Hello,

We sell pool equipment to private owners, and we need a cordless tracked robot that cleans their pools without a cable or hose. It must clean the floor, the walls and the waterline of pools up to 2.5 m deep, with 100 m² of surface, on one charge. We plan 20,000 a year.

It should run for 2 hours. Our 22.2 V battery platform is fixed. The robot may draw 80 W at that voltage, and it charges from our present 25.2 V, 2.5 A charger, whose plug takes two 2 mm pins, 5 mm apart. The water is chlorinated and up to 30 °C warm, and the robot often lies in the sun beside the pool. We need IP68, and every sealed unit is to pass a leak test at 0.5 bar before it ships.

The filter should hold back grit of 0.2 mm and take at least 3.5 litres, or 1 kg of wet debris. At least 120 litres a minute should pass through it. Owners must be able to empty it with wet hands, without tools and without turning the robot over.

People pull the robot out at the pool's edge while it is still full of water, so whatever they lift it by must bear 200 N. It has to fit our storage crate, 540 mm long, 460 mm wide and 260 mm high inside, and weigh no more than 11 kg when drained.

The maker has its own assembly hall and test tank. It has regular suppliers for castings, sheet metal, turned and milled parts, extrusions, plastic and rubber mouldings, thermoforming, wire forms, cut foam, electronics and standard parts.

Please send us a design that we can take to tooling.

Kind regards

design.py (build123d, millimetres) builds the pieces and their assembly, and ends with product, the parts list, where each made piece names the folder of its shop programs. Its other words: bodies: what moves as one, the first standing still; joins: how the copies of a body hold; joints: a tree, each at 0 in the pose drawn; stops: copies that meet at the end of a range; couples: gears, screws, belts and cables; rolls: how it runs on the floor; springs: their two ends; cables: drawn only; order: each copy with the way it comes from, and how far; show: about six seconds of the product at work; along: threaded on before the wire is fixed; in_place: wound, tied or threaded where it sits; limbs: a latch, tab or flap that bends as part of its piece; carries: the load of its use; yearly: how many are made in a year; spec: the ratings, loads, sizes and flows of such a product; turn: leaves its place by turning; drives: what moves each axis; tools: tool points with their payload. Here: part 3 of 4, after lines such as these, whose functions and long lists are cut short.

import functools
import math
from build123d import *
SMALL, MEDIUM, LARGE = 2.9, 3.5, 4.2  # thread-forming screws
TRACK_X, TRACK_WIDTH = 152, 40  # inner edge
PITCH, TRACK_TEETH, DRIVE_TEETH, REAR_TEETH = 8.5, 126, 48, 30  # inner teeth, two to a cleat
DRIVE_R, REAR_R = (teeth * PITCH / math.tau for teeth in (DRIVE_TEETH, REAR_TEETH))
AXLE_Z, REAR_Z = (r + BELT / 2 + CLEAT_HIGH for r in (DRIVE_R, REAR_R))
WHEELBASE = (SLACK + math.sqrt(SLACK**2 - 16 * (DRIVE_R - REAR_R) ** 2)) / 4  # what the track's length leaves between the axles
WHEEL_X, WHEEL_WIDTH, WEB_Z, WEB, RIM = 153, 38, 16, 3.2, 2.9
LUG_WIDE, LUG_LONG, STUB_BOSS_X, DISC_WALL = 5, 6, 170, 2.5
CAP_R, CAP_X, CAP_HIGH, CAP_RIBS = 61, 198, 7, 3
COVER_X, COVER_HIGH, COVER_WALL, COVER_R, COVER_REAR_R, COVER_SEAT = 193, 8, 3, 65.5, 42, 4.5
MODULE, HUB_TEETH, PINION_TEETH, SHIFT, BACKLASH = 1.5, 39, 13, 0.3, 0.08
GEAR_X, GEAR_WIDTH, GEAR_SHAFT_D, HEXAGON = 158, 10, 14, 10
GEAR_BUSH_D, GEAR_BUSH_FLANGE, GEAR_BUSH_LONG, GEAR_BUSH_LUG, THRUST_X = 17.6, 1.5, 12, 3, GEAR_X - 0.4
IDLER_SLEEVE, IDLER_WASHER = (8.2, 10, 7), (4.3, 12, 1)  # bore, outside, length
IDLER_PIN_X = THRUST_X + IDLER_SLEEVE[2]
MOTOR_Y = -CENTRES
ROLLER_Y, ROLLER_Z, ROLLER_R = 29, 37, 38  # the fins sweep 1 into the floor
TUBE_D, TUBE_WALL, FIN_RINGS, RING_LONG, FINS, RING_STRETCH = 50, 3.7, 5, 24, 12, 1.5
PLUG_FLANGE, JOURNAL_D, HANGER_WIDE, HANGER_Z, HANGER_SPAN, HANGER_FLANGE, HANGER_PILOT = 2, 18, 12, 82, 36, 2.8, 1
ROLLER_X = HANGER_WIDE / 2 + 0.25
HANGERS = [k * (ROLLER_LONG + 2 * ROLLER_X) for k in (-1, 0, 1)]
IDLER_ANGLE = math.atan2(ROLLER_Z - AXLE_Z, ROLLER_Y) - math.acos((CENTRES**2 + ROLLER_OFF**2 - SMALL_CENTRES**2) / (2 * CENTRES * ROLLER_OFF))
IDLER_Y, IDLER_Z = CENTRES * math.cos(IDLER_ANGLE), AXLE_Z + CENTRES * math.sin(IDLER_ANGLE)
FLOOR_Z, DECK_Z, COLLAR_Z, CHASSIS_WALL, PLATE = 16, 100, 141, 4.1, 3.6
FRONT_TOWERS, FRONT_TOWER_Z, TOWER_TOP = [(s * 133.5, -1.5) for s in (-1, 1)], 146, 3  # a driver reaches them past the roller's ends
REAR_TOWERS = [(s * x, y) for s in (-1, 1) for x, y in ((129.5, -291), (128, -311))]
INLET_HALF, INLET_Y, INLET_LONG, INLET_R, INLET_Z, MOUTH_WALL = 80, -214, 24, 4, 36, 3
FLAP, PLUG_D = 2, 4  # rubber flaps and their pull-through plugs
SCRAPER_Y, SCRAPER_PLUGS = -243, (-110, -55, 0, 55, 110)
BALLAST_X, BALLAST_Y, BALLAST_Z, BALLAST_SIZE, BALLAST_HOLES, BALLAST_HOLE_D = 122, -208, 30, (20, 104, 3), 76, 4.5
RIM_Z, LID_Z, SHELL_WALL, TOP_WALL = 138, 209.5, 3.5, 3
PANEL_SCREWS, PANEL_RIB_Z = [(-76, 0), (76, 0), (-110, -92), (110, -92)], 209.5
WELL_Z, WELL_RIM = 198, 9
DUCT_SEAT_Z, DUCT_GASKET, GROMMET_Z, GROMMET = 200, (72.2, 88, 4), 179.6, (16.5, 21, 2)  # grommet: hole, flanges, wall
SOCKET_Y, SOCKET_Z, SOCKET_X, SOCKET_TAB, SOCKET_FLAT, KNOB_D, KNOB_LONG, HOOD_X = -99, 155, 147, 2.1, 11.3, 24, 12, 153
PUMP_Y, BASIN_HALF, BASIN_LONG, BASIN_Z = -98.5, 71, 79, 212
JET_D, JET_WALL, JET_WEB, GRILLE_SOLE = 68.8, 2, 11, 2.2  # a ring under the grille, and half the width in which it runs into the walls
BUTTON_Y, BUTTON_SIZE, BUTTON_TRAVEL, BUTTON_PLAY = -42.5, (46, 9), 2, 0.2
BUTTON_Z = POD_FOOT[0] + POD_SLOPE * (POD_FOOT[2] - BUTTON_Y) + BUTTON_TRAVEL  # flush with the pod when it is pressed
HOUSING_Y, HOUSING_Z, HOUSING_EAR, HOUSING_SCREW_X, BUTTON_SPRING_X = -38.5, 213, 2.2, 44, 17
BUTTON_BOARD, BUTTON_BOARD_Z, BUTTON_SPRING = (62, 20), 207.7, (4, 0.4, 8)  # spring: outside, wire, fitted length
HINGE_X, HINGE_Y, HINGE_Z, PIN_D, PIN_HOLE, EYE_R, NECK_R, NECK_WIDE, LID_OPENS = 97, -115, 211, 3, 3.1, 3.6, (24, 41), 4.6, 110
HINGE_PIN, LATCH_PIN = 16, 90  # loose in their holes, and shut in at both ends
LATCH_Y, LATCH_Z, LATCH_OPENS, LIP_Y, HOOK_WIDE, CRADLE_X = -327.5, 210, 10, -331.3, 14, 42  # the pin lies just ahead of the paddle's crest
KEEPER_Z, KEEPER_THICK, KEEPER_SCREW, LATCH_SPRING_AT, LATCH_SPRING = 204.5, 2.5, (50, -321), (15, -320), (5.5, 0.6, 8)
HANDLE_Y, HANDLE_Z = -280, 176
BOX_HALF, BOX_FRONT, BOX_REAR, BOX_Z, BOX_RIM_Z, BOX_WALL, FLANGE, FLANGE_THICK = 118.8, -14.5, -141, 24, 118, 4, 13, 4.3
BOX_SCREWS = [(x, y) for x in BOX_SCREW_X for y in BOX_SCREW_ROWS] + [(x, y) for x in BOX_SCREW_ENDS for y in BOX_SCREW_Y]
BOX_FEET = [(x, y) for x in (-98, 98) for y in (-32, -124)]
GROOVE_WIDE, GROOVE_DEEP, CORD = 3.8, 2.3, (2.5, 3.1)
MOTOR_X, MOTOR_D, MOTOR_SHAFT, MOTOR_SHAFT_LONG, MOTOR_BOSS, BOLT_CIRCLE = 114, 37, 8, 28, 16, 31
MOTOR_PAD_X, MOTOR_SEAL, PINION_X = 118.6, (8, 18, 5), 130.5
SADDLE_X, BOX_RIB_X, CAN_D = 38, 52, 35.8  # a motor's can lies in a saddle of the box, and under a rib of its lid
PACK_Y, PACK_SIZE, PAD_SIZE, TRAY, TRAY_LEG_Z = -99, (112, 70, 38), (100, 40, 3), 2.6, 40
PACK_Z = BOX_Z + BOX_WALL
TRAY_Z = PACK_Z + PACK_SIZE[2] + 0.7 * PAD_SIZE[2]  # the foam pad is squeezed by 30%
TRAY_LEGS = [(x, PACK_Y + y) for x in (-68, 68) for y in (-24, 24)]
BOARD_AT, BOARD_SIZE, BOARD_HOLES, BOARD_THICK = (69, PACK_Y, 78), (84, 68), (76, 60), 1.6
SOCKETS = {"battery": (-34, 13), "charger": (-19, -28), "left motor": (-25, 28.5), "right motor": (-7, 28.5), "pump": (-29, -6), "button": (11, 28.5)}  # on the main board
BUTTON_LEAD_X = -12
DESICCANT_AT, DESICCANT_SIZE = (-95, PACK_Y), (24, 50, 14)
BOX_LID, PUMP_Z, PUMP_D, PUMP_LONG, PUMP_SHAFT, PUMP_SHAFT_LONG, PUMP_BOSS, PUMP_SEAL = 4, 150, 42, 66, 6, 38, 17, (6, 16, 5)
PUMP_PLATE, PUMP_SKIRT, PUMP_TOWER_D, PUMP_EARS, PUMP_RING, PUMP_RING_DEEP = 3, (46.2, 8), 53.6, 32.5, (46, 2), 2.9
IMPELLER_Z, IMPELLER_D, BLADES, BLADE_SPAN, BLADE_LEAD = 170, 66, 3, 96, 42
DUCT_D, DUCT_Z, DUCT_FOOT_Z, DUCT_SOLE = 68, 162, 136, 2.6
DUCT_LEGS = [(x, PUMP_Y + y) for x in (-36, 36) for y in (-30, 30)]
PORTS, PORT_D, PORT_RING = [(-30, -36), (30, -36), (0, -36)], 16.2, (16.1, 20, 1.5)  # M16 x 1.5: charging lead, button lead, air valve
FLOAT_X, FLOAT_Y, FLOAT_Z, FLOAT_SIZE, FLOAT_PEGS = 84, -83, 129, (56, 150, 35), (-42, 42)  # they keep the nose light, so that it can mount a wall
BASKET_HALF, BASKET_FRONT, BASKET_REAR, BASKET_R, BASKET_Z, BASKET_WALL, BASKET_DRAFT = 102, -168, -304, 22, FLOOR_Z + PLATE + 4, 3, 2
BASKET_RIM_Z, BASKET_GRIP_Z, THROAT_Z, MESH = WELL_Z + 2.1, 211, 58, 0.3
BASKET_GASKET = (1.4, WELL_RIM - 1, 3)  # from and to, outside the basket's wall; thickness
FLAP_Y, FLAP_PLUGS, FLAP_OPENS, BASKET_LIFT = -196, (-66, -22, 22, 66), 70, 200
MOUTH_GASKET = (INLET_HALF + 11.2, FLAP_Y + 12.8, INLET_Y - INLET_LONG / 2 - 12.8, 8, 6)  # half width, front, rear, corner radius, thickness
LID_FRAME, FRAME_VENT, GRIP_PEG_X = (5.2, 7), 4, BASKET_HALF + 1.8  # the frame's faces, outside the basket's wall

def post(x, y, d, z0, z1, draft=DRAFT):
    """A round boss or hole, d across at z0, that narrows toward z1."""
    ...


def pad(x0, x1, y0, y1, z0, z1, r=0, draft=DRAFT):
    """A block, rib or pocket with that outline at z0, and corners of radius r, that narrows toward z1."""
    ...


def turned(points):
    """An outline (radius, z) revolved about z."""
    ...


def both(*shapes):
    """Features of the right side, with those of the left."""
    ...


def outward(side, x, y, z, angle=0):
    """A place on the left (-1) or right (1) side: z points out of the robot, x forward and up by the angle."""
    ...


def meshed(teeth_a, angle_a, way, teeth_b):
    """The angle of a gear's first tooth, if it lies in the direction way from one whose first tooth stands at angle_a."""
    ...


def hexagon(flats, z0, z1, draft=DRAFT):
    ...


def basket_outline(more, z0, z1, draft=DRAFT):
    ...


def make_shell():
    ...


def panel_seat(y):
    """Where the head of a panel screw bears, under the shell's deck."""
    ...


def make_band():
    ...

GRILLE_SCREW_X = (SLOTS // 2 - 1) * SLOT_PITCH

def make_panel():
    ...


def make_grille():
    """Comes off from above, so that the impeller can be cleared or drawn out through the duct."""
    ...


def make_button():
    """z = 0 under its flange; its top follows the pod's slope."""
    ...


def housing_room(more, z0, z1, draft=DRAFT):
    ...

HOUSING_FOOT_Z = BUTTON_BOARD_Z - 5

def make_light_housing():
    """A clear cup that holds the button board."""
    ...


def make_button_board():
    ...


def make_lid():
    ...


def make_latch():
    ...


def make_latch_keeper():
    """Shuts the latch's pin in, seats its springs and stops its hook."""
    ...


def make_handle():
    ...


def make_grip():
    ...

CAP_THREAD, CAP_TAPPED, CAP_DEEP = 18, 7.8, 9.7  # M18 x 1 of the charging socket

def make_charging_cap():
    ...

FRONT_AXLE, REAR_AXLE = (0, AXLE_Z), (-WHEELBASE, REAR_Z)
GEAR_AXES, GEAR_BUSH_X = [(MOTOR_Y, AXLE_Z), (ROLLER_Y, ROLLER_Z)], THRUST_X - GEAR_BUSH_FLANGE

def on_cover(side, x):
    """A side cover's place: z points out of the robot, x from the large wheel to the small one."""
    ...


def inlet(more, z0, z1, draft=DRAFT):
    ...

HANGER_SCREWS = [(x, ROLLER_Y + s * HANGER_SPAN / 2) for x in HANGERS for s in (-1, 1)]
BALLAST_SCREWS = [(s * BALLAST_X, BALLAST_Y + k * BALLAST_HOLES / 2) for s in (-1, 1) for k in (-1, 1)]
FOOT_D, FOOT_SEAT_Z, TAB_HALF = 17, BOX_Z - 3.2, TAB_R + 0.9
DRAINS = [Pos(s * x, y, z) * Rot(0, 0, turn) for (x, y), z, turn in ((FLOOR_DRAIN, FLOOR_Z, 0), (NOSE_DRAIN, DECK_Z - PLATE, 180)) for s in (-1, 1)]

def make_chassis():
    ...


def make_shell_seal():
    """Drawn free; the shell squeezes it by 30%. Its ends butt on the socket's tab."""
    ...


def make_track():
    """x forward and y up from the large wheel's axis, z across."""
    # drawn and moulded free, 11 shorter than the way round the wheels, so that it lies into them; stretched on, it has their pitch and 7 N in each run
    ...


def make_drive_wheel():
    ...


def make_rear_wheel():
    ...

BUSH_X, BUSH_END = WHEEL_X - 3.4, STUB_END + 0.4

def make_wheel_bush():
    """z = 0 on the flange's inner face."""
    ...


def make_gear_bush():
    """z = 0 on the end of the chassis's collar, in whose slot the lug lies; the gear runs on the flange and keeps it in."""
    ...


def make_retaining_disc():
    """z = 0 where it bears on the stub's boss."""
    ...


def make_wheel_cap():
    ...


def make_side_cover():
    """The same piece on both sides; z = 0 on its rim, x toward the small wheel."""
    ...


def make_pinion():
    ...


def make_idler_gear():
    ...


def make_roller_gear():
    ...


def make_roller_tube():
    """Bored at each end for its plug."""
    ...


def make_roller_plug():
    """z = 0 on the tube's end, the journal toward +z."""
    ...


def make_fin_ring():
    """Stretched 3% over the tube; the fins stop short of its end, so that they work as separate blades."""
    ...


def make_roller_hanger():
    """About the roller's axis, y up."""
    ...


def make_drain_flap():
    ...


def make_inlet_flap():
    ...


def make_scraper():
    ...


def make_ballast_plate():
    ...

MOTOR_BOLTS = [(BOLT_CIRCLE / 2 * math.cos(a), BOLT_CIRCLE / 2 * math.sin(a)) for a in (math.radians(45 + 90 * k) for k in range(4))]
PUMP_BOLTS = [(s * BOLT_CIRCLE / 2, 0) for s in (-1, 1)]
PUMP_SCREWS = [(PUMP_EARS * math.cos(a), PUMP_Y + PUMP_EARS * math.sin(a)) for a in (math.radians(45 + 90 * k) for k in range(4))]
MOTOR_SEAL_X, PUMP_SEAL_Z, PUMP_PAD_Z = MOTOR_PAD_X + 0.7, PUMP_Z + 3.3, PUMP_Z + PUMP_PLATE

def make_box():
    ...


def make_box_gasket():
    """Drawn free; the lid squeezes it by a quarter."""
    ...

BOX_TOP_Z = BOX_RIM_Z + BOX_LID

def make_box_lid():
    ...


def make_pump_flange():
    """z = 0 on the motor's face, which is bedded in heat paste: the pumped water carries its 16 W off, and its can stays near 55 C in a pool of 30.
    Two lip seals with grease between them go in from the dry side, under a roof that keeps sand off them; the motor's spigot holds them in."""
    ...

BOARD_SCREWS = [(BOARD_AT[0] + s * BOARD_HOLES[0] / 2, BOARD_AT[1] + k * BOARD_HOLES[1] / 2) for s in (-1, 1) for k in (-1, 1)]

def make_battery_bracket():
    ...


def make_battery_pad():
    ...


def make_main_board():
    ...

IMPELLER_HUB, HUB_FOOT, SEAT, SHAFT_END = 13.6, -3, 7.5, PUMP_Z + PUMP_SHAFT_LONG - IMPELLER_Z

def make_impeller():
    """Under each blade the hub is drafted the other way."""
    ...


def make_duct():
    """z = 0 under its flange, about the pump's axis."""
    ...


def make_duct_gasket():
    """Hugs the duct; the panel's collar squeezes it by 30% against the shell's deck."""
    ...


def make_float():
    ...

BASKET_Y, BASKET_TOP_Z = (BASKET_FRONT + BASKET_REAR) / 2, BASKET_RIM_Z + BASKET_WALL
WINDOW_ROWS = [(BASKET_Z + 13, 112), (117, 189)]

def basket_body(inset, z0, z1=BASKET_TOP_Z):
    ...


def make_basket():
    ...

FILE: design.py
def make_filter_mesh():
    with BuildPart() as mesh:
        add(basket_body(BASKET_WALL, BASKET_Z + BASKET_WALL, WINDOW_ROWS[1][1] + 5))
        add(basket_body(BASKET_WALL + MESH, BASKET_Z), mode=Mode.SUBTRACT)
    return mesh.part


def make_basket_grip():
    """A channel across the basket's rim, z = 0 on the rim."""
    half, high = BASKET_HALF + LID_FRAME[0] - 0.8, BASKET_GRIP_Z - BASKET_TOP_Z
    with BuildPart() as grip:
        add(pad(-half, half, -12, 12, 0, high, 4, 2))
        fillet(grip.faces().sort_by(Axis.Z)[-1].edges(), 3)
        add(pad(2.2 - half, half - 2.2, -9.8, 9.8, 0, high - 2.2, 2, 2), mode=Mode.SUBTRACT)
        add(both(post(GRIP_PEG_X, 0, 3.1, high - 1.5, 0.3 - BASKET_WALL), pad(BASKET_HALF - 3, BASKET_HALF - 1.4, -10.5, 10.5, high - 1.5, 0)))
        add(both(post(0.8 * BASKET_HALF, 0, 5, high - 3, high + 1, 0)), mode=Mode.SUBTRACT)  # lets its air out
    return grip.part


def make_mouth_gasket():
    """Lies round the suction mouth, so that no dirty water gets past the basket, which squeezes it by a third."""
    half, front, rear, r, thick = MOUTH_GASKET
    with BuildPart() as gasket:
        add(pad(-half, half, front, rear, 0, thick, r, 0))
        add(inlet(MOUTH_WALL + 0.2, 0, thick, 0), mode=Mode.SUBTRACT)
    return gasket.part


def make_basket_gasket():
    inner, outer, thick = BASKET_GASKET
    with BuildPart() as gasket:
        add(basket_outline(outer, 0, thick, 0))
        add(basket_outline(inner, 0, thick, 0), mode=Mode.SUBTRACT)
    return gasket.part


def coil(outside, wire, long):
    with BuildPart() as spring:
        with BuildSketch():
            Circle(outside / 2)
            Circle(outside / 2 - wire, mode=Mode.SUBTRACT)
        extrude(amount=long)
    return spring.part


def make_latch_spring():
    return coil(*LATCH_SPRING)


def make_button_spring():
    return coil(*BUTTON_SPRING)


# Bought parts

GEARBOX_LONG, CAN_LONG, ENCODER_LONG, TAPPED, TERMINAL_Y = 39.5, 45, 10, 7, 12


def motor_nose(d):
    return [(0, 3), (d / 2 - 0.4, 3), (d / 2, 2.6), (d / 2, 0)]


def make_gearmotor():
    """The gearbox's face on z = 0; motor and encoder behind it."""
    r, can, end = MOTOR_D / 2, -GEARBOX_LONG - CAN_LONG, -GEARBOX_LONG - CAN_LONG - ENCODER_LONG
    with BuildPart() as motor:
        add(turned([*motor_nose(MOTOR_BOSS), (r - 0.4, 0), (r, -0.4), (r, -GEARBOX_LONG), (CAN_D / 2, -GEARBOX_LONG - 0.6), (CAN_D / 2, can + 1), (r - 2.4, can), (r - 2.4, end), (0, end)]))
        add([post(x, y, 3, 0, -TAPPED, 0) for x, y in MOTOR_BOLTS] + [post(0, 0, MOTOR_SHAFT + 0.1, 4, -TAPPED - 0.2, 0)], mode=Mode.SUBTRACT)
    return motor.part


def flatted_shaft(d, flat, long, flat_long):
    with BuildPart() as shaft:
        add(post(0, 0, d, -TAPPED, long, 0))
        chamfer(shaft.edges().group_by(Axis.Z)[-1], 0.4)
        add(pad(flat - d / 2, d, -d, d, long - flat_long, long, 0, 0), mode=Mode.SUBTRACT)
    return shaft.part


def make_gearmotor_shaft():
    return flatted_shaft(MOTOR_SHAFT, MOTOR_SHAFT - 1, MOTOR_SHAFT_LONG, 13)


def make_pump_motor():
    r = PUMP_D / 2
    with BuildPart() as motor:
        add(turned([*motor_nose(PUMP_BOSS), (r - 1, 0), (r, -1), (r, 1 - PUMP_LONG), (r - 1, -PUMP_LONG), (8, -PUMP_LONG), (7.5, -PUMP_LONG - 4), (0, -PUMP_LONG - 4)]))
        add([pad(-2.4, 2.4, y - 0.3, y + 0.3, -PUMP_LONG, -PUMP_LONG - 6, 0, 0) for y in (-TERMINAL_Y, TERMINAL_Y)])  # terminals
        add([post(x, y, 3, 0, -TAPPED, 0) for x, y in PUMP_BOLTS] + [post(0, 0, PUMP_SHAFT + 0.1, 4, -TAPPED - 0.2, 0)], mode=Mode.SUBTRACT)
    return motor.part


def make_pump_shaft():
    with BuildPart() as shaft:
        add(flatted_shaft(PUMP_SHAFT, PUMP_SHAFT - 0.5, PUMP_SHAFT_LONG, SEAT + 1))
        add(post(0, 0, 3, PUMP_SHAFT_LONG, PUMP_SHAFT_LONG - 9, 0), mode=Mode.SUBTRACT)
    return shaft.part

def lip_seal(bore, outside, wide):
    """The dry side on z = 0; the open side with the lip faces the water."""
    r, h = bore / 2, (outside - bore) / 2
    section = [(0.93, 0), (1, 0.1), (1, 0.9), (0.93, 1), (0.74, 1), (0.74, 0.28), (0.4, 0.28), (0.42, 0.95), (0.3, 0.95), (0, 0.72), (0.25, 0.28), (0.27, 0)]
    with BuildPart() as seal:
        add(turned([(r + a * h, b * wide) for a, b in section]))
    return seal.part


def make_drive_seal():
    return lip_seal(*MOTOR_SEAL)


def make_pump_seal():
    return lip_seal(*PUMP_SEAL)


def washer(bore, outside, thick):
    return coil(outside, (outside - bore) / 2, thick)


def make_sealing_washer():
    """As fitted, with its lip closed on the screw."""
    return washer(3, 7.5, 1)


def make_idler_washer():
    return washer(*IDLER_WASHER)


def make_idler_sleeve():
    return washer(*IDLER_SLEEVE)


def make_pump_ring():
    bore, cord = PUMP_RING
    with BuildPart() as ring:
        Torus((bore + cord) / 2, cord / 2)
    return ring.part


def make_grommet():
    """z = 0 under the wall; its slit, by which it goes round the lead, is shut."""
    (hole, flange, wall), bore = GROMMET, CABLE_D / 2
    half = [(bore, -2), (flange / 2 - 1.5, -2), (flange / 2, -0.5), (flange / 2, 0), (hole / 2, 0)]
    with BuildPart() as grommet:
        add(turned(half + [(r, wall - z) for r, z in reversed(half)]))
    return grommet.part


def make_battery():
    """Twelve 18650 cells in two layers, and their protection board, in a sleeve."""
    wide, long, high = PACK_SIZE
    with BuildPart() as pack:
        with BuildSketch(Plane.XZ):
            with Locations((0, high / 2)):
                RectangleRounded(wide - 2, high - 4, 9)
                with GridLocations((wide - 19) / 5, high - 19, 6, 2):
                    Circle(9.5)
        extrude(amount=long / 2, both=True)
    return pack.part


def make_desiccant():
    wide, long, high = DESICCANT_SIZE
    with BuildPart() as bag:
        add(pad(0.2 - wide / 2, wide / 2 - 0.2, 0.2 - long / 2, long / 2 - 0.2, 0, high, 3, 0))
        fillet(bag.faces().sort_by(Axis.Z)[-1].edges(), 2.5)
    return bag.part


def make_potting():
    with BuildPart() as resin:
        add(housing_room(-0.02, HOUSING_FOOT_Z, BUTTON_BOARD_Z))
        add(post(BUTTON_LEAD_X, HOUSING_Y, CABLE_D + 0.2, HOUSING_FOOT_Z, BUTTON_BOARD_Z, 0), mode=Mode.SUBTRACT)  # cast round the lead
    return resin.part


PORT_TAIL, PORT_FLANGE, PORT_DEEP, PLUG_ACROSS, PLUG_LONG, CABLE_D = 15, 4, 9, 15, 30, 4


def make_box_socket():
    """M12 A panel socket, front mount: M16 x 1.5 under z = 0, M12 x 1 inside."""
    floor = PORT_FLANGE - PORT_DEEP
    with BuildPart() as socket:
        add(turned([(0, -PORT_TAIL), (8, -PORT_TAIL), (8, 0), (10, 0), (10, PORT_FLANGE), (6, PORT_FLANGE), (6, floor), (0, floor)]))
    return socket.part


def make_cable_plug():
    """M12 A plug, moulded on its lead; z = 0 on the shoulder of its ring."""
    r, reach = PLUG_ACROSS / 2, PORT_DEEP - 0.5
    with BuildPart() as plug:
        add(turned([(0, -reach), (6, -reach), (6, 0), (r, 0), (r, 9), (6, 9), (6, 20), (3.4, PLUG_LONG), (0, PLUG_LONG)]))
    return plug.part


def make_air_valve():
    with BuildPart() as valve:
        add([turned([(0, -10), (8, -10), (8, 0), (10, 0), (10, 1), (0, 1)]), hexagon(17, 1, 5, 0)])
        add(turned([(0, 5), (4, 5), (4, 8), (5, 8), (5, 16), (4, 17), (0, 17)]))
    return valve.part


def make_sealing_ring():
    """Drawn free; the flange squeezes it by a fifth."""
    return washer(*PORT_RING)


def lock_nut(d, flats, high):
    with BuildPart() as nut:
        add(hexagon(flats, 0, high, 0))
        add(post(0, 0, d, 0, high, 0), mode=Mode.SUBTRACT)
    return nut.part


def make_locknut():
    return lock_nut(16, 19, 2.8)


def make_socket_nut():
    return lock_nut(12, 15, 2.5)


SOCKET_BACK, SOCKET_FLANGE, SOCKET_THREAD, SOCKET_NOSE = 14, 2, 8.4, 10.4


def make_charging_socket():
    """z = 0 on the chassis's tab: M12 x 1 behind it, M18 x 1 for the cap and two pins in front."""
    back = [(0, -SOCKET_BACK), (4, -SOCKET_BACK), (4, -12), (6, -12), (6, 0), (11, 0), (11, SOCKET_FLANGE)]
    front = [(CAP_THREAD / 2, SOCKET_FLANGE), (CAP_THREAD / 2, SOCKET_THREAD), (8.3, SOCKET_THREAD), (8.3, SOCKET_NOSE), (5.5, SOCKET_NOSE), (5.5, 2), (0, 2)]
    with BuildPart() as socket:
        add(turned(back + front))
        add([post(x, 0, 2, 1, 8, 0) for x in (-2.5, 2.5)])
        add(pad(SOCKET_FLAT - 6, 7, -7, 7, 0, -SOCKET_BACK, 0, 0), mode=Mode.SUBTRACT)
    return socket.part


def make_cap_seal():
    with BuildPart() as ring:
        Torus(7.85, 0.8)
    return ring.part


def pin(d, long):
    with BuildPart() as dowel:
        add(post(0, 0, d, 0, long, 0))
        chamfer(dowel.edges().filter_by(GeomType.CIRCLE), 0.3 if d < 4 else 0.15)
    return dowel.part


def make_hinge_pin():
    return pin(PIN_D, HINGE_PIN)


def make_latch_pin():
    return pin(PIN_D, LATCH_PIN)


def make_magnet():
    return pin(4, 3)


def pan_screw(d, long, pointed=True):
    head, high = (1.89 * d, 0.83 * d) if pointed else (5.6, 2.4)
    tip = [(0.1 * d, -long), (d / 2, 0.8 * d - long)] if pointed else [(0.38 * d, -long), (d / 2, 0.12 * d - long)]
    with BuildPart() as screw:
        add(turned([(0, -long), *tip, (d / 2, 0), (head / 2, 0), (head / 2, 0.55 * high), (0.32 * head, high), (0, high)]))
        with PolarLocations(0, 2, 0, 180):
            add(pad(-0.5 * d, 0.5 * d, -0.1 * d, 0.1 * d, 0.4 * high, high, 0, 0), mode=Mode.SUBTRACT)
    return screw.part


def make_small_screw():
    return pan_screw(SMALL, 9.5)


def make_medium_screw():
    return pan_screw(MEDIUM, 13)


def make_large_screw():
    return pan_screw(LARGE, 19)


def make_machine_screw():
    return pan_screw(3, 10, pointed=False)


# Where the pieces stand

SIDES = (-1, 1)  # left, right
PINION_ANGLE = meshed(HUB_TEETH, 0, 180, PINION_TEETH)
IDLER_TOOTH = meshed(HUB_TEETH, 0, math.degrees(IDLER_ANGLE), PINION_TEETH)
ROLLER_TOOTH = meshed(PINION_TEETH, IDLER_TOOTH, math.degrees(math.atan2(ROLLER_Z - IDLER_Z, ROLLER_Y - IDLER_Y)), PINION_TEETH)
REAR_GROOVE = -90 - math.degrees(-WHEELBASE % PITCH / REAR_R)
AXLES = [(side, *axle) for axle in (FRONT_AXLE, REAR_AXLE) for side in SIDES]
TUBE_X = ROLLER_X + PLUG_FLANGE
CAP_AT = SOCKET_X + SOCKET_FLANGE  # the cap stops on the socket's flange, with its O-ring squeezed by a fifth
PORT_Z = BOX_TOP_Z + 0.8 * PORT_RING[2]
PLUG_Z = PORT_Z + PORT_FLANGE
UP = Rot(180, 0, 0)


def on_roller(side, x, facing=1):
    return outward(side * facing, x * facing, ROLLER_Y, ROLLER_Z, ROLLER_TOOTH)


def on_motor(side, x, angle=0):
    return outward(side, x, MOTOR_Y, AXLE_Z, angle)


def on_socket(x, facing=1):
    return outward(-facing, x * facing, SOCKET_Y, SOCKET_Z)


if __name__ == "__main__":
    track, cover, cap, drive_wheel, rear_wheel = make_track(), make_side_cover(), make_wheel_cap(), make_drive_wheel(), make_rear_wheel()
    bush, disc, pinion, idler, idler_washer = make_wheel_bush(), make_retaining_disc(), make_pinion(), make_idler_gear(), make_idler_washer()
    roller_gear, tube, plug, fins, hanger = make_roller_gear(), make_roller_tube(), make_roller_plug(), make_fin_ring(), make_roller_hanger()
    gearmotor, gearmotor_shaft, drive_seal, sealing_washer = make_gearmotor(), make_gearmotor_shaft(), make_drive_seal(), make_sealing_washer()
    box_socket, cable_plug, sealing_ring, locknut = make_box_socket(), make_cable_plug(), make_sealing_ring(), make_locknut()
    drain_flap, ballast, buoy = make_drain_flap(), make_ballast_plate(), make_float()
    gear_bush, idler_sleeve, pump_seal = make_gear_bush(), make_idler_sleeve(), make_pump_seal()
    hinge_pin, latch_spring, button_spring = make_hinge_pin(), make_latch_spring(), make_button_spring()
    small, medium, large, machine = make_small_screw(), make_medium_screw(), make_large_screw(), make_machine_screw()
    assembly = Compound(children=[
        make_chassis(),  # Chassis-1
        make_shell(),  # Shell-1
        make_shell_seal(),  # Shell seal-1
        Pos(0, PUMP_Y, DUCT_SEAT_Z) * make_duct_gasket(),  # Duct gasket-1
        Pos(BUTTON_LEAD_X, HOUSING_Y, GROMMET_Z) * make_grommet(),  # Grommet-1
        make_band(),  # Band-1
        make_panel(),  # Top panel-1
        Pos(0, PUMP_Y, BASIN_Z) * make_grille(),  # Grille-1
        Pos(0, BUTTON_Y, HOUSING_Z + BUTTON_TRAVEL) * make_button(),  # Button-1
        Pos(0, BUTTON_Y, HOUSING_Z + BUTTON_TRAVEL) * make_magnet(),  # Magnet-1
        *[Pos(side * BUTTON_SPRING_X, BUTTON_Y, HOUSING_Z) * button_spring for side in SIDES],  # Button spring
        make_light_housing(),  # Light housing-1
        Pos(0, HOUSING_Y, BUTTON_BOARD_Z) * make_button_board(),  # Button board-1
        make_potting(),  # Potting-1
        make_lid(),  # Lid-1
        *[outward(side, HINGE_X - HINGE_PIN / 2, HINGE_Y, HINGE_Z) * hinge_pin for side in SIDES],  # Hinge pin
        make_latch(),  # Latch-1
        outward(1, -LATCH_PIN / 2, LATCH_Y, LATCH_Z) * make_latch_pin(),  # Latch pin-1
        *[Pos(side * LATCH_SPRING_AT[0], LATCH_SPRING_AT[1], KEEPER_Z) * latch_spring for side in SIDES],  # Latch spring
        make_latch_keeper(),  # Latch keeper-1
        make_handle(),  # Handle-1
        make_grip(),  # Grip-1
        on_socket(SOCKET_X) * make_charging_socket(),  # Charging socket-1
        on_socket(SOCKET_X - SOCKET_TAB, -1) * make_socket_nut(),  # Socket nut-1
        on_socket(CAP_AT) * make_charging_cap(),  # Charging cap-1
        on_socket(CAP_AT + CAP_DEEP - 0.65) * make_cap_seal(),  # Cap seal-1
        *[outward(1, side * (TRACK_X + TRACK_WIDTH / 2), *FRONT_AXLE) * track for side in SIDES],  # Track
        *[outward(side, WHEEL_X, *FRONT_AXLE) * drive_wheel for side in SIDES],  # Drive wheel
        *[outward(side, WHEEL_X, *REAR_AXLE, REAR_GROOVE) * rear_wheel for side in SIDES],  # Rear wheel
        *[outward(side, BUSH_X, y, z) * bush for side, y, z in AXLES],  # Wheel bush
        *[outward(side, STUB_BOSS_X, y, z) * disc for side, y, z in AXLES],  # Retaining disc
        *[on_cover(side, COVER_X) * cover for side in SIDES],  # Side cover
        *[outward(side, CAP_X, *FRONT_AXLE) * cap for side in SIDES],  # Wheel cap
        *[outward(side, GEAR_BUSH_X, *axis) * gear_bush for axis in GEAR_AXES for side in SIDES],  # Gear bush
        *[on_motor(side, GEAR_X, PINION_ANGLE) * pinion for side in SIDES],  # Pinion
        *[outward(side, THRUST_X, IDLER_Y, IDLER_Z) * idler_sleeve for side in SIDES],  # Idler sleeve
        *[outward(side, GEAR_X, IDLER_Y, IDLER_Z, IDLER_TOOTH) * idler for side in SIDES],  # Idler gear
        *[outward(side, IDLER_PIN_X, IDLER_Y, IDLER_Z) * idler_washer for side in SIDES],  # Idler washer
        *[on_roller(side, GEAR_X) * roller_gear for side in SIDES],  # Roller gear
        *[on_roller(side, TUBE_X) * tube for side in SIDES],  # Roller tube
        *[on_roller(side, x, facing) * plug for side in SIDES for x, facing in ((TUBE_X, -1), (TUBE_X + FIN_RINGS * RING_LONG, 1))],  # Roller plug
        *[outward(side, TUBE_X + k * RING_LONG, ROLLER_Y, ROLLER_Z, 180 / FINS - 90) * fins for side in SIDES for k in range(FIN_RINGS)],  # Fin ring
        *[outward(1, x, ROLLER_Y, ROLLER_Z) * hanger for x in HANGERS],  # Roller hanger
        *[place * drain_flap for place in DRAINS],  # Drain flap
        Pos(0, SCRAPER_Y, FLOOR_Z) * make_scraper(),  # Scraper-1
        *[Pos(side * BALLAST_X, BALLAST_Y, BALLAST_Z) * ballast for side in SIDES],  # Ballast plate
        make_box(),  # Motor box-1
        Pos(0, 0, BOX_RIM_Z - GROOVE_DEEP) * make_box_gasket(),  # Box gasket-1
        make_box_lid(),  # Box lid-1
        *[on_motor(side, MOTOR_X) * gearmotor for side in SIDES],  # Gearmotor
        *[on_motor(side, MOTOR_X, PINION_ANGLE) * gearmotor_shaft for side in SIDES],  # Gearmotor shaft
        *[on_motor(side, MOTOR_SEAL_X + k * MOTOR_SEAL[2]) * drive_seal for k in (0, 1) for side in SIDES],  # Drive shaft seal
        *[on_motor(side, MOTOR_PAD_X) * Pos(*at) * sealing_washer for side in SIDES for at in MOTOR_BOLTS],  # Sealing washer
        *[Pos(x, PUMP_Y, PUMP_PAD_Z) * sealing_washer for x, _ in PUMP_BOLTS],  # Sealing washer
        Pos(0, PACK_Y, PACK_Z) * make_battery(),  # Battery-1
        Pos(0, PACK_Y, TRAY_Z - PAD_SIZE[2]) * make_battery_pad(),  # Battery pad-1
        make_battery_bracket(),  # Battery bracket-1
        Pos(*BOARD_AT) * make_main_board(),  # Main board-1
        Pos(*DESICCANT_AT, TRAY_Z + TRAY) * make_desiccant(),  # Desiccant-1
        Pos(0, PUMP_Y, PUMP_Z) * make_pump_motor(),  # Pump motor-1
        Pos(0, PUMP_Y, PUMP_Z) * make_pump_shaft(),  # Pump shaft-1
        Pos(0, PUMP_Y, PUMP_Z) * make_pump_flange(),  # Pump flange-1
        Pos(0, PUMP_Y, PUMP_Z - PUMP_RING_DEEP + PUMP_RING[1] / 2) * make_pump_ring(),  # Pump O-ring-1
        *[Pos(0, PUMP_Y, PUMP_SEAL_Z + k * PUMP_SEAL[2]) * pump_seal for k in (1, 0)],  # Pump shaft seal
        Pos(0, PUMP_Y, IMPELLER_Z) * make_impeller(),  # Impeller-1
        Pos(0, PUMP_Y, DUCT_Z) * make_duct(),  # Duct-1
        Pos(*PORTS[0], PORT_Z) * box_socket,  # Charge lead socket-1
        Pos(*PORTS[1], PORT_Z) * box_socket,  # Button lead socket-1
        Pos(*PORTS[0], PLUG_Z) * cable_plug,  # Charge plug-1
        Pos(*PORTS[1], PLUG_Z) * cable_plug,  # Button plug-1
        Pos(*PORTS[2], PORT_Z) * make_air_valve(),  # Air valve-1
        *[Pos(*at, BOX_TOP_Z) * sealing_ring for at in PORTS],  # Sealing ring
        *[Pos(*at, BOX_RIM_Z) * UP * locknut for at in PORTS],  # Locknut
        *[Pos(side * FLOAT_X, FLOAT_Y, FLOAT_Z) * buoy for side in SIDES],  # Float
        make_basket(),  # Basket-1
        make_filter_mesh(),  # Filter mesh-1
        Pos(0, BASKET_Y, BASKET_TOP_Z) * make_basket_grip(),  # Basket grip-1
        Pos(0, 0, WELL_Z) * make_basket_gasket(),  # Basket gasket-1
        Pos(0, 0, FLOOR_Z + PLATE) * make_mouth_gasket(),  # Mouth gasket-1
        Pos(0, FLAP_Y, THROAT_Z) * Rot(0, 180, 0) * make_inlet_flap(),  # Inlet flap-1
        *[Pos(*at, FRONT_TOWER_Z - TOWER_TOP) * UP * large for at in FRONT_TOWERS],  # Large screw
        *[Pos(*at, HANDLE_Z - SHELL_WALL - TOWER_TOP) * UP * large for at in REAR_TOWERS],  # Large screw
        *[Pos(*at, FOOT_SEAT_Z) * UP * large for at in BOX_FEET],  # Large screw
        *[outward(side, STUB_BOSS_X + DISC_WALL, y, z) * large for side, y, z in AXLES],  # Large screw
        *[Pos(*at, BOX_TOP_Z) * medium for at in BOX_SCREWS],  # Medium screw
        *[Pos(*at, TRAY_LEG_Z + TRAY) * medium for at in TRAY_LEGS],  # Medium screw
        *[Pos(*at, DUCT_FOOT_Z + DUCT_SOLE) * medium for at in DUCT_LEGS],  # Medium screw
        *[Pos(*at, BALLAST_Z + BALLAST_SIZE[2]) * medium for at in BALLAST_SCREWS],  # Medium screw
        *[Pos(x, y, panel_seat(y)) * UP * medium for x, y in PANEL_SCREWS],  # Medium screw
        *[Pos(*at, HANGER_Z - HANGER_FLANGE) * UP * medium for at in HANGER_SCREWS],  # Medium screw
        *[outward(side, IDLER_PIN_X + IDLER_WASHER[2], IDLER_Y, IDLER_Z) * medium for side in SIDES],  # Medium screw
        *[Pos(*at, PUMP_PAD_Z) * medium for at in PUMP_SCREWS],  # Medium screw
        *[Pos(*at, BOARD_AT[2] + BOARD_THICK) * small for at in BOARD_SCREWS],  # Small screw
        *[Pos(side * KEEPER_SCREW[0], KEEPER_SCREW[1], KEEPER_Z - KEEPER_THICK) * UP * small for side in SIDES],  # Small screw
        *[Pos(side * GRILLE_SCREW_X, PUMP_Y, BASIN_Z + GRILLE_SOLE) * small for side in SIDES],  # Small screw
        *[Pos(side * HOUSING_SCREW_X, BUTTON_Y, HOUSING_Z - HOUSING_EAR) * UP * small for side in SIDES],  # Small screw
        *[on_motor(side, MOTOR_PAD_X + 1) * Pos(*at) * machine for side in SIDES for at in MOTOR_BOLTS],  # Machine screw
        *[Pos(x, PUMP_Y, PUMP_PAD_Z + 1) * machine for x, _ in PUMP_BOLTS],  # Machine screw
        Pos(0, PUMP_Y, IMPELLER_Z + SHAFT_END + 3) * machine,  # Machine screw
    ])


PEARL, DARK, TURQUOISE, WHITE = "#dde3e2 plastic", "#2e3133 plastic", "#14bccb plastic", "#f0efe8 plastic"
GEARMOTOR = "planetary gear motor 37 mm, 51:1, 24 V, 110 rpm, 1.5 N m, 1 A, Hall encoder, stainless shaft"  # ordered with its long shaft, for the seal
PUMP_MOTOR = "DC pump motor 42 mm, 24 V 40 W, 3000 rpm, 0.13 N m, ball bearings, stainless shaft"
BATTERY = "lithium-ion battery pack 6S2P 18650, 22.2 V 5200 mAh, with protection board (BMS) that stops a charge outside 0 to 45 C, and thermistor"
NYLON = {"material": "PA6", "finish": "black plastic"}
STAINLESS = {"material": "stainless steel 316", "finish": "stainless steel"}
ACROSS, ABOVE, BELOW = [-1, 0, 0], [0, 0, 1], [0, 0, -1]  # about ACROSS, a wheel rolls forward and the lid opens
HANDS = {-1: "left", 1: "right"}


def made(folder, material, finish, **more):
    return {"folder": folder, "material": material, "finish": finish, **more}


def thread(male, d, pitch, start, end):
    return {"male": male, "d": d, "pitch": pitch, "from": list(start), "to": list(end)}


def copies(name, first, last=None):
    return [f"{name}-{k}" for k in range(first, (last or first) + 1)]


def put(names, way, travel):
    return {"put": [names] if isinstance(names, str) else names, "from": way, "travel": travel}


def side_bodies(side, n):
    return {
        f"{HANDS[side]} wheel": [f"Drive wheel-{n}", f"Wheel cap-{n}"],
        f"{HANDS[side]} rear wheel": [f"Rear wheel-{n}"],
        f"{HANDS[side]} pinion": [f"Pinion-{n}", f"Gearmotor shaft-{n}"],
        f"{HANDS[side]} idler": [f"Idler gear-{n}"],
        f"{HANDS[side]} roller": [f"Roller tube-{n}", f"Roller gear-{n}", *copies("Roller plug", 2 * n - 1, 2 * n), *copies("Fin ring", FIN_RINGS * (n - 1) + 1, FIN_RINGS * n)],
    }


def side_joins(n):
    return [
        [f"Wheel cap-{n}", f"Drive wheel-{n}", "snap"],
        [f"Side cover-{n}", "Chassis-1", "snap"],
        *([f"Drive shaft seal-{k}", "Motor box-1", "press"] for k in (n, n + 2)),
        [f"Pump shaft seal-{n}", "Pump flange-1", "press"],
        [f"Float-{n}", "Box lid-1", "press"],
        *([name, f"Roller tube-{n}", "glue"] for name in copies("Roller plug", 2 * n - 1, 2 * n)),
        *([name, f"Roller tube-{n}", "press"] for name in copies("Fin ring", FIN_RINGS * (n - 1) + 1, FIN_RINGS * n)),  # stretched on
    ]


def side_joints(side):
    axes = {"wheel": FRONT_AXLE, "rear wheel": REAR_AXLE, "pinion": (MOTOR_Y, AXLE_Z), "idler": (IDLER_Y, IDLER_Z), "roller": (ROLLER_Y, ROLLER_Z)}
    return [joint(f"{HANDS[side]} {name}", "hinge", (side * GEAR_X, *at), ACROSS) for name, at in axes.items()]


def side_couples(side, n):
    hand, ratio = HANDS[side], HUB_TEETH / PINION_TEETH
    return [
        {"follows": f"{hand} pinion", "drive": f"{hand} wheel", "ratio": -ratio, "between": [f"Pinion-{n}", f"Drive wheel-{n}"]},
        {"follows": f"{hand} idler", "drive": f"{hand} wheel", "ratio": -ratio, "between": [f"Idler gear-{n}", f"Drive wheel-{n}"]},
        {"follows": f"{hand} roller", "drive": f"{hand} idler", "ratio": -1, "between": [f"Roller gear-{n}", f"Idler gear-{n}"]},
        {"follows": f"{hand} rear wheel", "drive": f"{hand} wheel", "between": [f"Rear wheel-{n}", f"Drive wheel-{n}"], "belt": f"Track-{n}"},
    ]


def motor_steps(side, n):
    out = [side, 0, 0]
    return [
        {"put": [f"Gearmotor-{n}", f"Gearmotor shaft-{n}"], "path": [[-side * (MOTOR_SHAFT_LONG + 2), 0, 0], [0, 0, 80]]},
        put(copies("Sealing washer", 4 * n - 3, 4 * n), out, 20),
        put(copies("Machine screw", 4 * n - 3, 4 * n), out, 25),
        *(put(f"Drive shaft seal-{k}", out, 30) for k in (n, n + 2)),
    ]


def roller_half(side, n):
    out = [side, 0, 0]
    return {"group": f"{HANDS[side]} half", "steps": [
        {"put": [f"Roller tube-{n}"]},
        put(f"Roller plug-{2 * n - 1}", [-side, 0, 0], 25),
        *(put(name, out, 130) for name in copies("Fin ring", FIN_RINGS * (n - 1) + 1, FIN_RINGS * n)),
        put(f"Roller plug-{2 * n}", out, 25),
    ]}


def side_steps(side, n):
    out = [side, 0, 0]
    return [
        put([f"Gear bush-{n}", f"Gear bush-{n + 2}", f"Idler sleeve-{n}"], out, 50),
        put(f"Pinion-{n}", out, 70),
        put(f"Roller gear-{n}", out, 80),
        put(f"Idler gear-{n}", out, 40),
        put(f"Idler washer-{n}", out, 30),
        put(f"Medium screw-{38 + n}", out, 45),
        put([f"Wheel bush-{n}", f"Wheel bush-{n + 2}"], out, 50),
        put([f"Drive wheel-{n}", f"Rear wheel-{n}"], out, 50),
        put(f"Track-{n}", out, 50),  # stretched over the wheels
        put([f"Retaining disc-{n}", f"Retaining disc-{n + 2}"], out, 30),
        put([f"Large screw-{10 + n}", f"Large screw-{12 + n}"], out, 45),
        put(f"Side cover-{n}", out, 65),
        put(f"Wheel cap-{n}", out, 35),
    ]


def lead(d, colour, *corners):
    """A cable along straight runs, with bends of 3.6 diameters' radius."""
    points = [Vector(corner) for corner in corners]
    ways = [(b - a).normalized() for a, b in zip(points, points[1:])]
    through = [(points[0], ways[0])]
    for corner, a, b in zip(points[1:], ways, ways[1:]):
        back = 3.6 * d * math.tan(math.radians(a.get_angle(b)) / 2)
        through += [(corner - a * back, a), (corner + b * back, b)]
    through.append((points[-1], ways[-1]))
    return {"d": d, "finish": f"{colour} rubber", "through": [["frame", list(point), list(way)] for point, way in through]}


def down_to(socket, z, aside=0):
    """The last two corners of a lead that drops from the height z into its socket on the main board."""
    x, y = BOARD_AT[0] + SOCKETS[socket][0], BOARD_AT[1] + SOCKETS[socket][1] + aside
    return (x, y, z), (x, y, BOARD_AT[2] + BOARD_THICK + 2)


def into_plug(port, z):
    return (*PORTS[port], z), (*PORTS[port], PLUG_Z + PLUG_LONG)


def motor_lead(side, z):
    end, riser = side * (MOTOR_X - GEARBOX_LONG - CAN_LONG - ENCODER_LONG), side * 5
    return lead(CABLE_D, "grey", (end, MOTOR_Y, AXLE_Z), (riser, MOTOR_Y, AXLE_Z), (riser, MOTOR_Y, z), *down_to(f"{HANDS[side]} motor", z))


def pump_wire(pole, colour):
    """With a service loop over the main board."""
    low, high, y = PUMP_Z - PUMP_LONG - 2.5, LEAD_Z + 5, BOARD_AT[1] + SOCKETS["pump"][1]
    riser, out, back = PUMP_D / 2 + 5, y + 16 * pole, y + 2 * pole
    loop = [(riser, out, low), (riser, out, high), (100, out, high), (100, back, high)]
    return lead(1.8, colour, (2.4, PUMP_Y + pole * TERMINAL_Y, low), *loop, *down_to("pump", high, 2 * pole))


def button_lead():
    """Down through the grommet, and as a spiral in the nose that draws itself in after the top has lain beside the chassis to be plugged in."""
    (y, z), r, turns = SPIRAL
    x0, x1, quarters = BUTTON_LEAD_X, PORTS[1][0], round(4 * turns)
    first = lead(CABLE_D, "grey", (x0, HOUSING_Y, BUTTON_BOARD_Z), (x0, HOUSING_Y, z + r), (x0, y - 10, z + r))
    last = lead(CABLE_D, "grey", (x1, y - 6, z - r), (x1, y - 18, z - r), (x1, y - 30, PLUG_LEAD_Z), *into_plug(1, PLUG_LEAD_Z))
    coil = []
    for k in range(quarters + 1):
        sin, cos = math.sin(k * math.pi / 2), math.cos(k * math.pi / 2)
        way = Vector((x1 - x0) / (math.tau * r * turns), cos, -sin).normalized()
        coil.append(["frame", [x0 + (x1 - x0) * k / quarters, y + r * sin, z + r * cos], list(way)])
    return {**first, "through": first["through"] + coil + last["through"]}


def tapped(places):
    return [thread(False, 3, 0.5, (*at, 0), (*at, -TAPPED)) for at in places]


def spring(copy, fixed, moving, x, y, z, size):
    return {"copy": copy, "from": [fixed, [x, y, z]], "to": [moving, [x, y, z + size[2]]]}


def joint(name, kind, at, axis, on="frame", **more):
    return {"name": name, "type": kind, "on": on, "moves": name, "at": list(at), "axis": axis, **more}


def lead_socket(rating):
    threads = [thread(True, 16, 1.5, (0, 0, 0), (0, 0, -PORT_TAIL)), thread(False, 12, 1, (0, 0, PORT_FLANGE), (0, 0, PORT_FLANGE - PORT_DEEP))]
    return {"bought": f"circular connector M12 A, {rating}, panel, front mount, potted lead, IP68", **STAINLESS, "grams": 20, "threads": threads}


def lead_plug(rating):
    threads = [thread(True, 12, 1, (0, 0, 0), (0, 0, 0.5 - PORT_DEEP))]
    return {"bought": f"circular cable plug M12 A, {rating}, moulded on its lead, stainless ring, IP68", **NYLON, "grams": 12, "threads": threads}


PORT_END_Z, LEAD_Z, PLUG_LEAD_Z, TAIL_D = PORT_Z - PORT_TAIL, 97, 173, 3
SPIRAL = ((22, 148), 15, 6.5)  # axis (y, z), radius, turns
CHARGE_LOOP = [(*PORTS[0], LEAD_Z), (-44, -58, LEAD_Z), (-90, -58, LEAD_Z), (-90, -127, LEAD_Z)]
BUTTON_LOOP = [(*PORTS[1], LEAD_Z - 3), (44, -58, LEAD_Z - 3), (108, -58, LEAD_Z - 3), (108, -128, LEAD_Z + 12), (80, -128, LEAD_Z + 12)]
LEFT_RIGHT = list(zip(SIDES, (1, 2)))

product = {
    "name": "Cordless tracked pool cleaning robot",
    "yearly": 20000,
    "pieces": {
        "Chassis": made("chassis", "PC-ABS", DARK),
        "Shell": made("shell", "ASA", PEARL),
        "Band": made("band", "ASA", "#141516 plastic"),
        "Top panel": made("panel", "ASA", PEARL),
        "Grille": made("grille", "ASA", "#c3cbcb plastic"),
        "Button": made("button", "ASA", TURQUOISE),
        "Button spring": made("button_spring", "stainless steel 316", "stainless steel"),
        "Light housing": made("light_housing", "PC", "#59625f plastic"),
        "Button board": made("button_board", "FR4", "green"),
        "Lid": made("lid", "ASA", PEARL),
        "Latch": made("latch", "acetal (POM)", "#129fc0 plastic"),
        "Latch spring": made("latch_spring", "stainless steel 316", "stainless steel"),
        "Latch keeper": made("latch_keeper", "ASA", DARK),
        "Handle": made("handle", "PC-ASA", PEARL),
        "Grip": made("grip", "TPE", TURQUOISE),
        "Charging cap": made("charging_cap", "acetal (POM)", "#17181a plastic", threads=[thread(False, CAP_THREAD, 1, (0, 0, 0), (0, 0, CAP_TAPPED))]),
        "Track": made("track", "rubber EPDM", "black rubber"),
        "Drive wheel": made("drive_wheel", "acetal (POM)", DARK),
        "Rear wheel": made("rear_wheel", "acetal (POM)", DARK),
        "Wheel bush": made("wheel_bush", "HDPE", WHITE),  # what runs in the water must not swell in it
        "Gear bush": made("gear_bush", "HDPE", WHITE),
        "Retaining disc": made("retaining_disc", "PBT-GF30", WHITE),
        "Side cover": made("side_cover", "ASA", PEARL),
        "Wheel cap": made("wheel_cap", "ASA", PEARL),

        "Pinion": made("pinion", "PBT-GF30", WHITE),
        "Idler gear": made("idler_gear", "PBT-GF30", WHITE),
        "Roller gear": made("roller_gear", "acetal (POM)", WHITE),
        "Roller tube": made("roller_tube", "PVC", "grey plastic"),
        "Roller plug": made("roller_plug", "ABS", DARK),
        "Fin ring": made("fin_ring", "rubber EPDM", "#14a5b8 rubber"),
        "Roller hanger": made("roller_hanger", "acetal (POM)", DARK),
        "Drain flap": made("drain_flap", "rubber EPDM", "black rubber"),
        "Scraper": made("scraper", "rubber EPDM", "black rubber"),
        "Ballast plate": made("ballast_plate", "stainless steel 316", "stainless steel"),
        "Motor box": made("box", "PC-ABS", "#1d1f21 plastic"),
        "Box gasket": made("box_gasket", "silicone", "#c8552d rubber"),
        "Box lid": made("box_lid", "PC-ABS", "#1d1f21 plastic"),
        "Battery pad": made("battery_pad", "foam", "dark grey foam"),
        "Battery bracket": made("battery_bracket", "PC-ABS V0", "grey plastic"),
        "Main board": made("main_board", "FR4", "green"),
        "Pump flange": made("pump_flange", "stainless steel 316", "stainless steel"),
        "Impeller": made("impeller", "PA6-GF30", "#e3d9b8 plastic"),
        "Duct": made("duct", "ABS", DARK),
        "Duct gasket": made("duct_gasket", "foam", "black foam"),
        "Float": made("float", "foam", "white foam"),
        "Basket": made("basket", "PP", "#8b9294 plastic"),
        "Basket grip": made("basket_grip", "PP", TURQUOISE),
        "Basket gasket": made("basket_gasket", "foam", "black foam"),  # both of soft polyether foam, 4 kPa: the lid squeezes them with 36 N
        "Mouth gasket": made("mouth_gasket", "foam", "black foam"),
        "Inlet flap": made("inlet_flap", "rubber EPDM", "black rubber"),
        "Filter mesh": {"bought": "woven polyester filter mesh 180 micron, sleeve", "material": "fabric", "finish": "white fabric", "grams": 12},
        "Gearmotor": {"bought": GEARMOTOR, "material": "steel and zinc", "finish": "steel", "grams": 385, "threads": tapped(MOTOR_BOLTS)},
        "Gearmotor shaft": {"bought": GEARMOTOR, **STAINLESS, "grams": 14},
        "Pump motor": {"bought": PUMP_MOTOR, "material": "zinc steel", "finish": "grey zinc steel", "grams": 370, "threads": tapped(PUMP_BOLTS)},
        "Pump shaft": {"bought": PUMP_MOTOR, **STAINLESS, "grams": 10, "threads": [thread(False, 3, 0.5, (0, 0, PUMP_SHAFT_LONG), (0, 0, PUMP_SHAFT_LONG - 9))]},
        "Drive shaft seal": {"bought": "rotary shaft seal 8 x 18 x 5, type A, FKM, stainless spring, greased", "material": "rubber FKM", "finish": "brown rubber", "grams": 2.2},
        "Pump shaft seal": {"bought": "rotary shaft seal 6 x 16 x 5, type A, FKM, stainless spring, greased", "material": "rubber FKM", "finish": "brown rubber", "grams": 1.8},
        "Pump O-ring": {"bought": f"ORING {PUMP_RING[0]}x{PUMP_RING[1]}", "material": "rubber EPDM"},
        "Shell seal": {"bought": "self-adhesive EPDM sponge strip 6 x 3, from the roll", "material": "foam", "finish": "black foam", "grams": 3},
        "Grommet": {"bought": "slit cable grommet, EPDM, for a 4 mm cable, a 16.5 hole and a 2 mm wall", "material": "rubber EPDM", "finish": "black rubber", "grams": 1.8},
        "Idler sleeve": {"bought": "spacer sleeve 8.2 x 10 x 7, A4, polished", **STAINLESS, "grams": 1.4},
        "Sealing washer": {"bought": "bonded sealing washer M3, 3.6 x 7.5 x 1, stainless with EPDM", **STAINLESS, "grams": 0.2},
        "Idler washer": {"bought": "wide washer 4.3 x 12 x 1, A4", **STAINLESS, "grams": 0.8},
        "Battery": {"bought": BATTERY, "material": "cells in PVC sleeve", "finish": "blue plastic", "grams": 610},
        "Desiccant": {"bought": "silica gel desiccant bag 10 g", "material": "fabric", "finish": "#d9b98a fabric", "grams": 11},
        "Potting": {"bought": "polyurethane potting resin", "material": "resin", "finish": "black plastic", "grams": 8},
        "Charge lead socket": lead_socket("4 pins, 250 V, 4 A"),
        "Button lead socket": lead_socket("8 pins, 30 V, 2 A"),
        "Charge plug": lead_plug("4 pins, 250 V, 4 A"),
        "Button plug": lead_plug("8 pins, 30 V, 2 A, spiral lead"),
        "Air valve": {"bought": "relief valve M16 x 1.5, opens outward at 0.7 bar, with a capped port for leak tests, nylon, IP68", **NYLON, "grams": 6, "threads": [thread(True, 16, 1.5, (0, 0, 0), (0, 0, -10))]},
        "Sealing ring": {"bought": "flat sealing ring 16 x 20 x 1.5, EPDM", "material": "rubber EPDM", "finish": "black rubber", "grams": 0.2},
        "Locknut": {"bought": "hex lock nut M16x1.5, 19 across flats, 2.8 high", "material": "brass", "finish": "nickel", "grams": 3.1, "threads": [thread(False, 16, 1.5, (0, 0, 0), (0, 0, 2.8))]},
        "Charging socket": {
            "bought": "panel socket, 2 pins, 30 V 5 A, M12 x 1, potted lead, IP68",  # its maker threads the nut on the lead before he moulds the plug on
            **NYLON,
            "grams": 9,
            "threads": [thread(True, 12, 1, (0, 0, 0), (0, 0, -12)), thread(True, CAP_THREAD, 1, (0, 0, SOCKET_FLANGE), (0, 0, SOCKET_THREAD))],
        },
        "Socket nut": {"bought": "hex lock nut M12x1, 15 across flats, 2.5 high", **STAINLESS, "grams": 1.6, "threads": [thread(False, 12, 1, (0, 0, 0), (0, 0, 2.5))]},
        "Cap seal": {"bought": "ORING 14.1x1.6", "material": "rubber EPDM"},
        "Hinge pin": {"bought": f"ISO2338 {PIN_D}x{HINGE_PIN}", **STAINLESS},
        "Latch pin": {"bought": f"ISO2338 {PIN_D}x{LATCH_PIN}", **STAINLESS},
        "Magnet": {"bought": "MAGNET 4x3", "material": "magnet NdFeB N42", "finish": "black paint"},  # epoxy-coated
        "Small screw": {"bought": f"TAPPING {SMALL}x9.5", **STAINLESS},
        "Medium screw": {"bought": f"TAPPING {MEDIUM}x13", **STAINLESS},
        "Large screw": {"bought": f"TAPPING {LARGE}x19", **STAINLESS},
        "Machine screw": {"bought": "ISO7045 M3x10", **STAINLESS},  # with a locking patch on the thread
    },
    "bodies": {
        "frame": ["Chassis-1"],
        **side_bodies(-1, 1),
        **side_bodies(1, 2),
        "impeller": ["Impeller-1", "Pump shaft-1", "Machine screw-11"],
        "lid": ["Lid-1", "Latch keeper-1", *copies("Hinge pin", 1, 2), *copies("Latch spring", 1, 2), *copies("Small screw", 5, 6)],
        "latch": ["Latch-1", "Latch pin-1"],
        "button": ["Button-1", "Magnet-1"],
        "basket": ["Basket-1", "Filter mesh-1", "Basket grip-1", "Inlet flap-1"],
        "charging cap": ["Charging cap-1", "Cap seal-1"],
    },
    "joins": [
        *side_joins(1),
        *side_joins(2),
        *([name, "Chassis-1", "snap"] for name in [*copies("Drain flap", 1, 4), "Scraper-1"]),  # barbed rubber plugs, pulled through
        ["Inlet flap-1", "Basket-1", "snap"],
        ["Filter mesh-1", "Basket-1", "overmould"],
        ["Basket grip-1", "Basket-1", "weld"],
        ["Basket gasket-1", "Shell-1", "glue"],
        ["Mouth gasket-1", "Chassis-1", "glue"],
        ["Grip-1", "Handle-1", "overmould"],
        ["Magnet-1", "Button-1", "glue"],
        ["Potting-1", "Light housing-1", "glue"],
        ["Potting-1", "Button board-1", "glue"],
        ["Shell seal-1", "Chassis-1", "glue"],
        ["Duct gasket-1", "Shell-1", "glue"],
        ["Grommet-1", "Shell-1", "snap"],
        ["Battery pad-1", "Battery bracket-1", "glue"],
        ["Desiccant-1", "Battery bracket-1", "glue"],  # taped into its pocket
        ["Cap seal-1", "Charging cap-1", "press"],  # a little larger than the cap's bore
    ],
    "joints": [
        *side_joints(-1),
        *side_joints(1),
        joint("impeller", "hinge", (0, PUMP_Y, IMPELLER_Z), ABOVE),
        # the lid swings freely; open, it leans on its stops, 22 degrees past its balance
        joint("lid", "hinge", (0, HINGE_Y, HINGE_Z), ACROSS, range=[0, LID_OPENS], after={"latch": LATCH_OPENS}, holds_by="hand"),
        joint("latch", "hinge", (0, LATCH_Y, LATCH_Z), ACROSS, on="lid", range=[0, LATCH_OPENS]),
        joint("button", "slide", (0, BUTTON_Y, BUTTON_Z), BELOW, range=[0, BUTTON_TRAVEL]),
        joint("basket", "slide", (0, BASKET_Y, BASKET_TOP_Z), ABOVE, range=[0, BASKET_LIFT], after={"latch": LATCH_OPENS, "lid": LID_OPENS}, comes_out=True, holds_by="hand"),
        joint("charging cap", "screw", (-CAP_AT, SOCKET_Y, SOCKET_Z), [-1, 0, 0], pitch=1, range=[0, 9 * 360], comes_out=True),
    ],
    "limbs": [{"name": "inlet flap", "of": "Inlet flap-1", "box": [[-90, -40, -4], [90, -6, 0.5]], "at": [0, FLAP_Y - 6, THROAT_Z + FLAP], "axis": ACROSS, "range": [0, FLAP_OPENS]}],
    "stops": [
        {"joint": "lid", "at": 0, "between": ["Lid-1", "Shell-1"]},
        {"joint": "lid", "at": LID_OPENS, "between": ["Lid-1", "Top panel-1"]},
        {"joint": "latch", "at": 0, "between": ["Latch-1", "Latch keeper-1"]},
        {"joint": "latch", "at": LATCH_OPENS, "between": ["Latch-1", "Latch keeper-1"]},
        {"joint": "button", "at": 0, "between": ["Button-1", "Top panel-1"]},
        {"joint": "button", "at": BUTTON_TRAVEL, "between": ["Button-1", "Light housing-1"]},
        {"joint": "basket", "at": 0, "between": ["Basket-1", "Basket gasket-1"]},
    ],
    "couples": [*side_couples(-1, 1), *side_couples(1, 2)],
    "springs": [
        *(spring(f"Latch spring-{n}", "lid", "latch", side * LATCH_SPRING_AT[0], LATCH_SPRING_AT[1], KEEPER_Z, LATCH_SPRING) for side, n in LEFT_RIGHT),
        *(spring(f"Button spring-{n}", "frame", "button", side * BUTTON_SPRING_X, BUTTON_Y, HOUSING_Z, BUTTON_SPRING) for side, n in LEFT_RIGHT),
    ],
    # Rails: 22.2 V (25.2 V full) from the battery through its protection board, a 5 A fuse and the main switch (a MOSFET), 3.6 A (80 W) at most;
    # 3.3 V, 0.1 A from the main board's step-down converter behind that switch; 3.3 V standby for the button's Hall switch alone, under 10 uA when off.
    # The button or the charger closes the main switch, and the controller holds it; it opens when the controller lets go or its watchdog resets it.
    # 25.2 V, 2.5 A from the charger through the socket, a diode and a MOSFET that the controller closes only from 0 to 45 C in the pack;
    # a bleed resistor keeps the socket's pins dead. The motors are locked while it charges.
    # Battery: 3 cores (plus, minus, thermistor) to J1. Charging socket: 2 cores through the box's left socket to J2.
    # Left and right gearmotor: a DRV8871 each, limited to 0.75 A; 6 cores (motor, encoder supply, A, B) to J3 and J4 (JST PH, one pin-out).
    # Pump: a MOSFET with a freewheel diode; by its shunt the controller holds it to 2.1 A and tells water from air; two wires to J5.
    # Button board (Hall switch, three lamps): 6 cores through the box's right socket to J6 (JST ZH); the button starts and stops all three drives.
    # The gyroscope and the buzzer are on the main board. There are no brakes, fans or emergency stop.
    "cables": [
        lead(CABLE_D, "black", (0, PACK_Y + PACK_SIZE[1] / 2, 46), (0, -49, 46), (0, -49, LEAD_Z), *down_to("battery", LEAD_Z)),
        motor_lead(-1, LEAD_Z + 9),
        motor_lead(1, LEAD_Z + 2),
        # the leads from the box's lid have 150 or more to spare, so that it can stand on edge beside the box while they are plugged in
        pump_wire(1, "red"),
        pump_wire(-1, "black"),
        lead(TAIL_D, "black", (*PORTS[0], PORT_END_Z), *CHARGE_LOOP, *down_to("charger", LEAD_Z)),
        lead(TAIL_D, "grey", (*PORTS[1], PORT_END_Z), *BUTTON_LOOP, *down_to("button", LEAD_Z + 12)),
        # round the left float
        lead(CABLE_D, "black", (SOCKET_BACK - SOCKET_X, SOCKET_Y, SOCKET_Z), (-115, SOCKET_Y, SOCKET_Z), (-115, -6, 168), (PORTS[0][0], -4, PLUG_LEAD_Z), *into_plug(0, PLUG_LEAD_Z)),
        button_lead(),
    ],
    # Held to 0.75 A, a gearmotor gives 1.05 N m; after 3:1 the wheels turn at 30 rpm, 0.2 m/s, and take about 0.8 N m under water.
    # At 2400 rpm and 0.12 N m the pump moves 150 litres a minute, nine tenths of it through the mouth and the mesh. Together they take 53 W: 2.1 hours from 115 Wh.
    # The jet leaves at 1.7 m/s and presses with 4.3 N, the mouth with 1 N more: on a wall the tracks grip with 3 N against the weight in water, and climb at half speed.
    # At the foot of a wall the controller idles the pump until the light nose has risen, and then opens it again.
    # It cleans the walls first, while the basket is empty.
    "drives": [
        *({"joint": f"{HANDS[side]} wheel", "by": [f"Gearmotor-{n}", f"Gearmotor shaft-{n}"], "rated": 2.5, "peak": 2.9, "speed": 180} for side, n in LEFT_RIGHT),
        {"joint": "impeller", "by": ["Pump motor-1", "Pump shaft-1"], "rated": 0.13, "peak": 0.15, "speed": 15000},
    ],
    "tools": [{"on": "Basket-1", "at": [0, BASKET_Y, 60], "payload_kg": 1}],
    "rolls": {"along": [0, 1, 0], "wheels": []},  # no wheel meets the floor: the tracks lay down one pitch for each tooth of the large wheels
    "order": [
        {"group": "pump", "steps": [
            {"put": ["Pump flange-1"]},
            *(put(name, BELOW, 30) for name in copies("Pump shaft seal", 1, 2)),
            put("Pump O-ring-1", BELOW, 15),
            put(["Pump motor-1", "Pump shaft-1"], BELOW, 50),
            put(copies("Sealing washer", 9, 10), ABOVE, 40),
            put(copies("Machine screw", 9, 10), ABOVE, 45),  # 0.6 N m on metal; the gearmotors' screws take 0.3 N m, which the box's wall bears without creep
        ]},
        {"group": "box lid", "steps": [
            {"put": ["Box lid-1"]},
            put("@pump", ABOVE, 80),
            put(copies("Medium screw", 41, 44), ABOVE, 50),
            put(copies("Sealing ring", 1, 3), ABOVE, 15),
            put(["Charge lead socket-1", "Button lead socket-1", "Air valve-1"], ABOVE, 25),
            put(copies("Locknut", 1, 3), BELOW, 15),
        ]},
        {"group": "bracket", "steps": [{"put": ["Battery bracket-1"]}, put("Battery pad-1", BELOW, 35), put("Desiccant-1", ABOVE, 20)]},
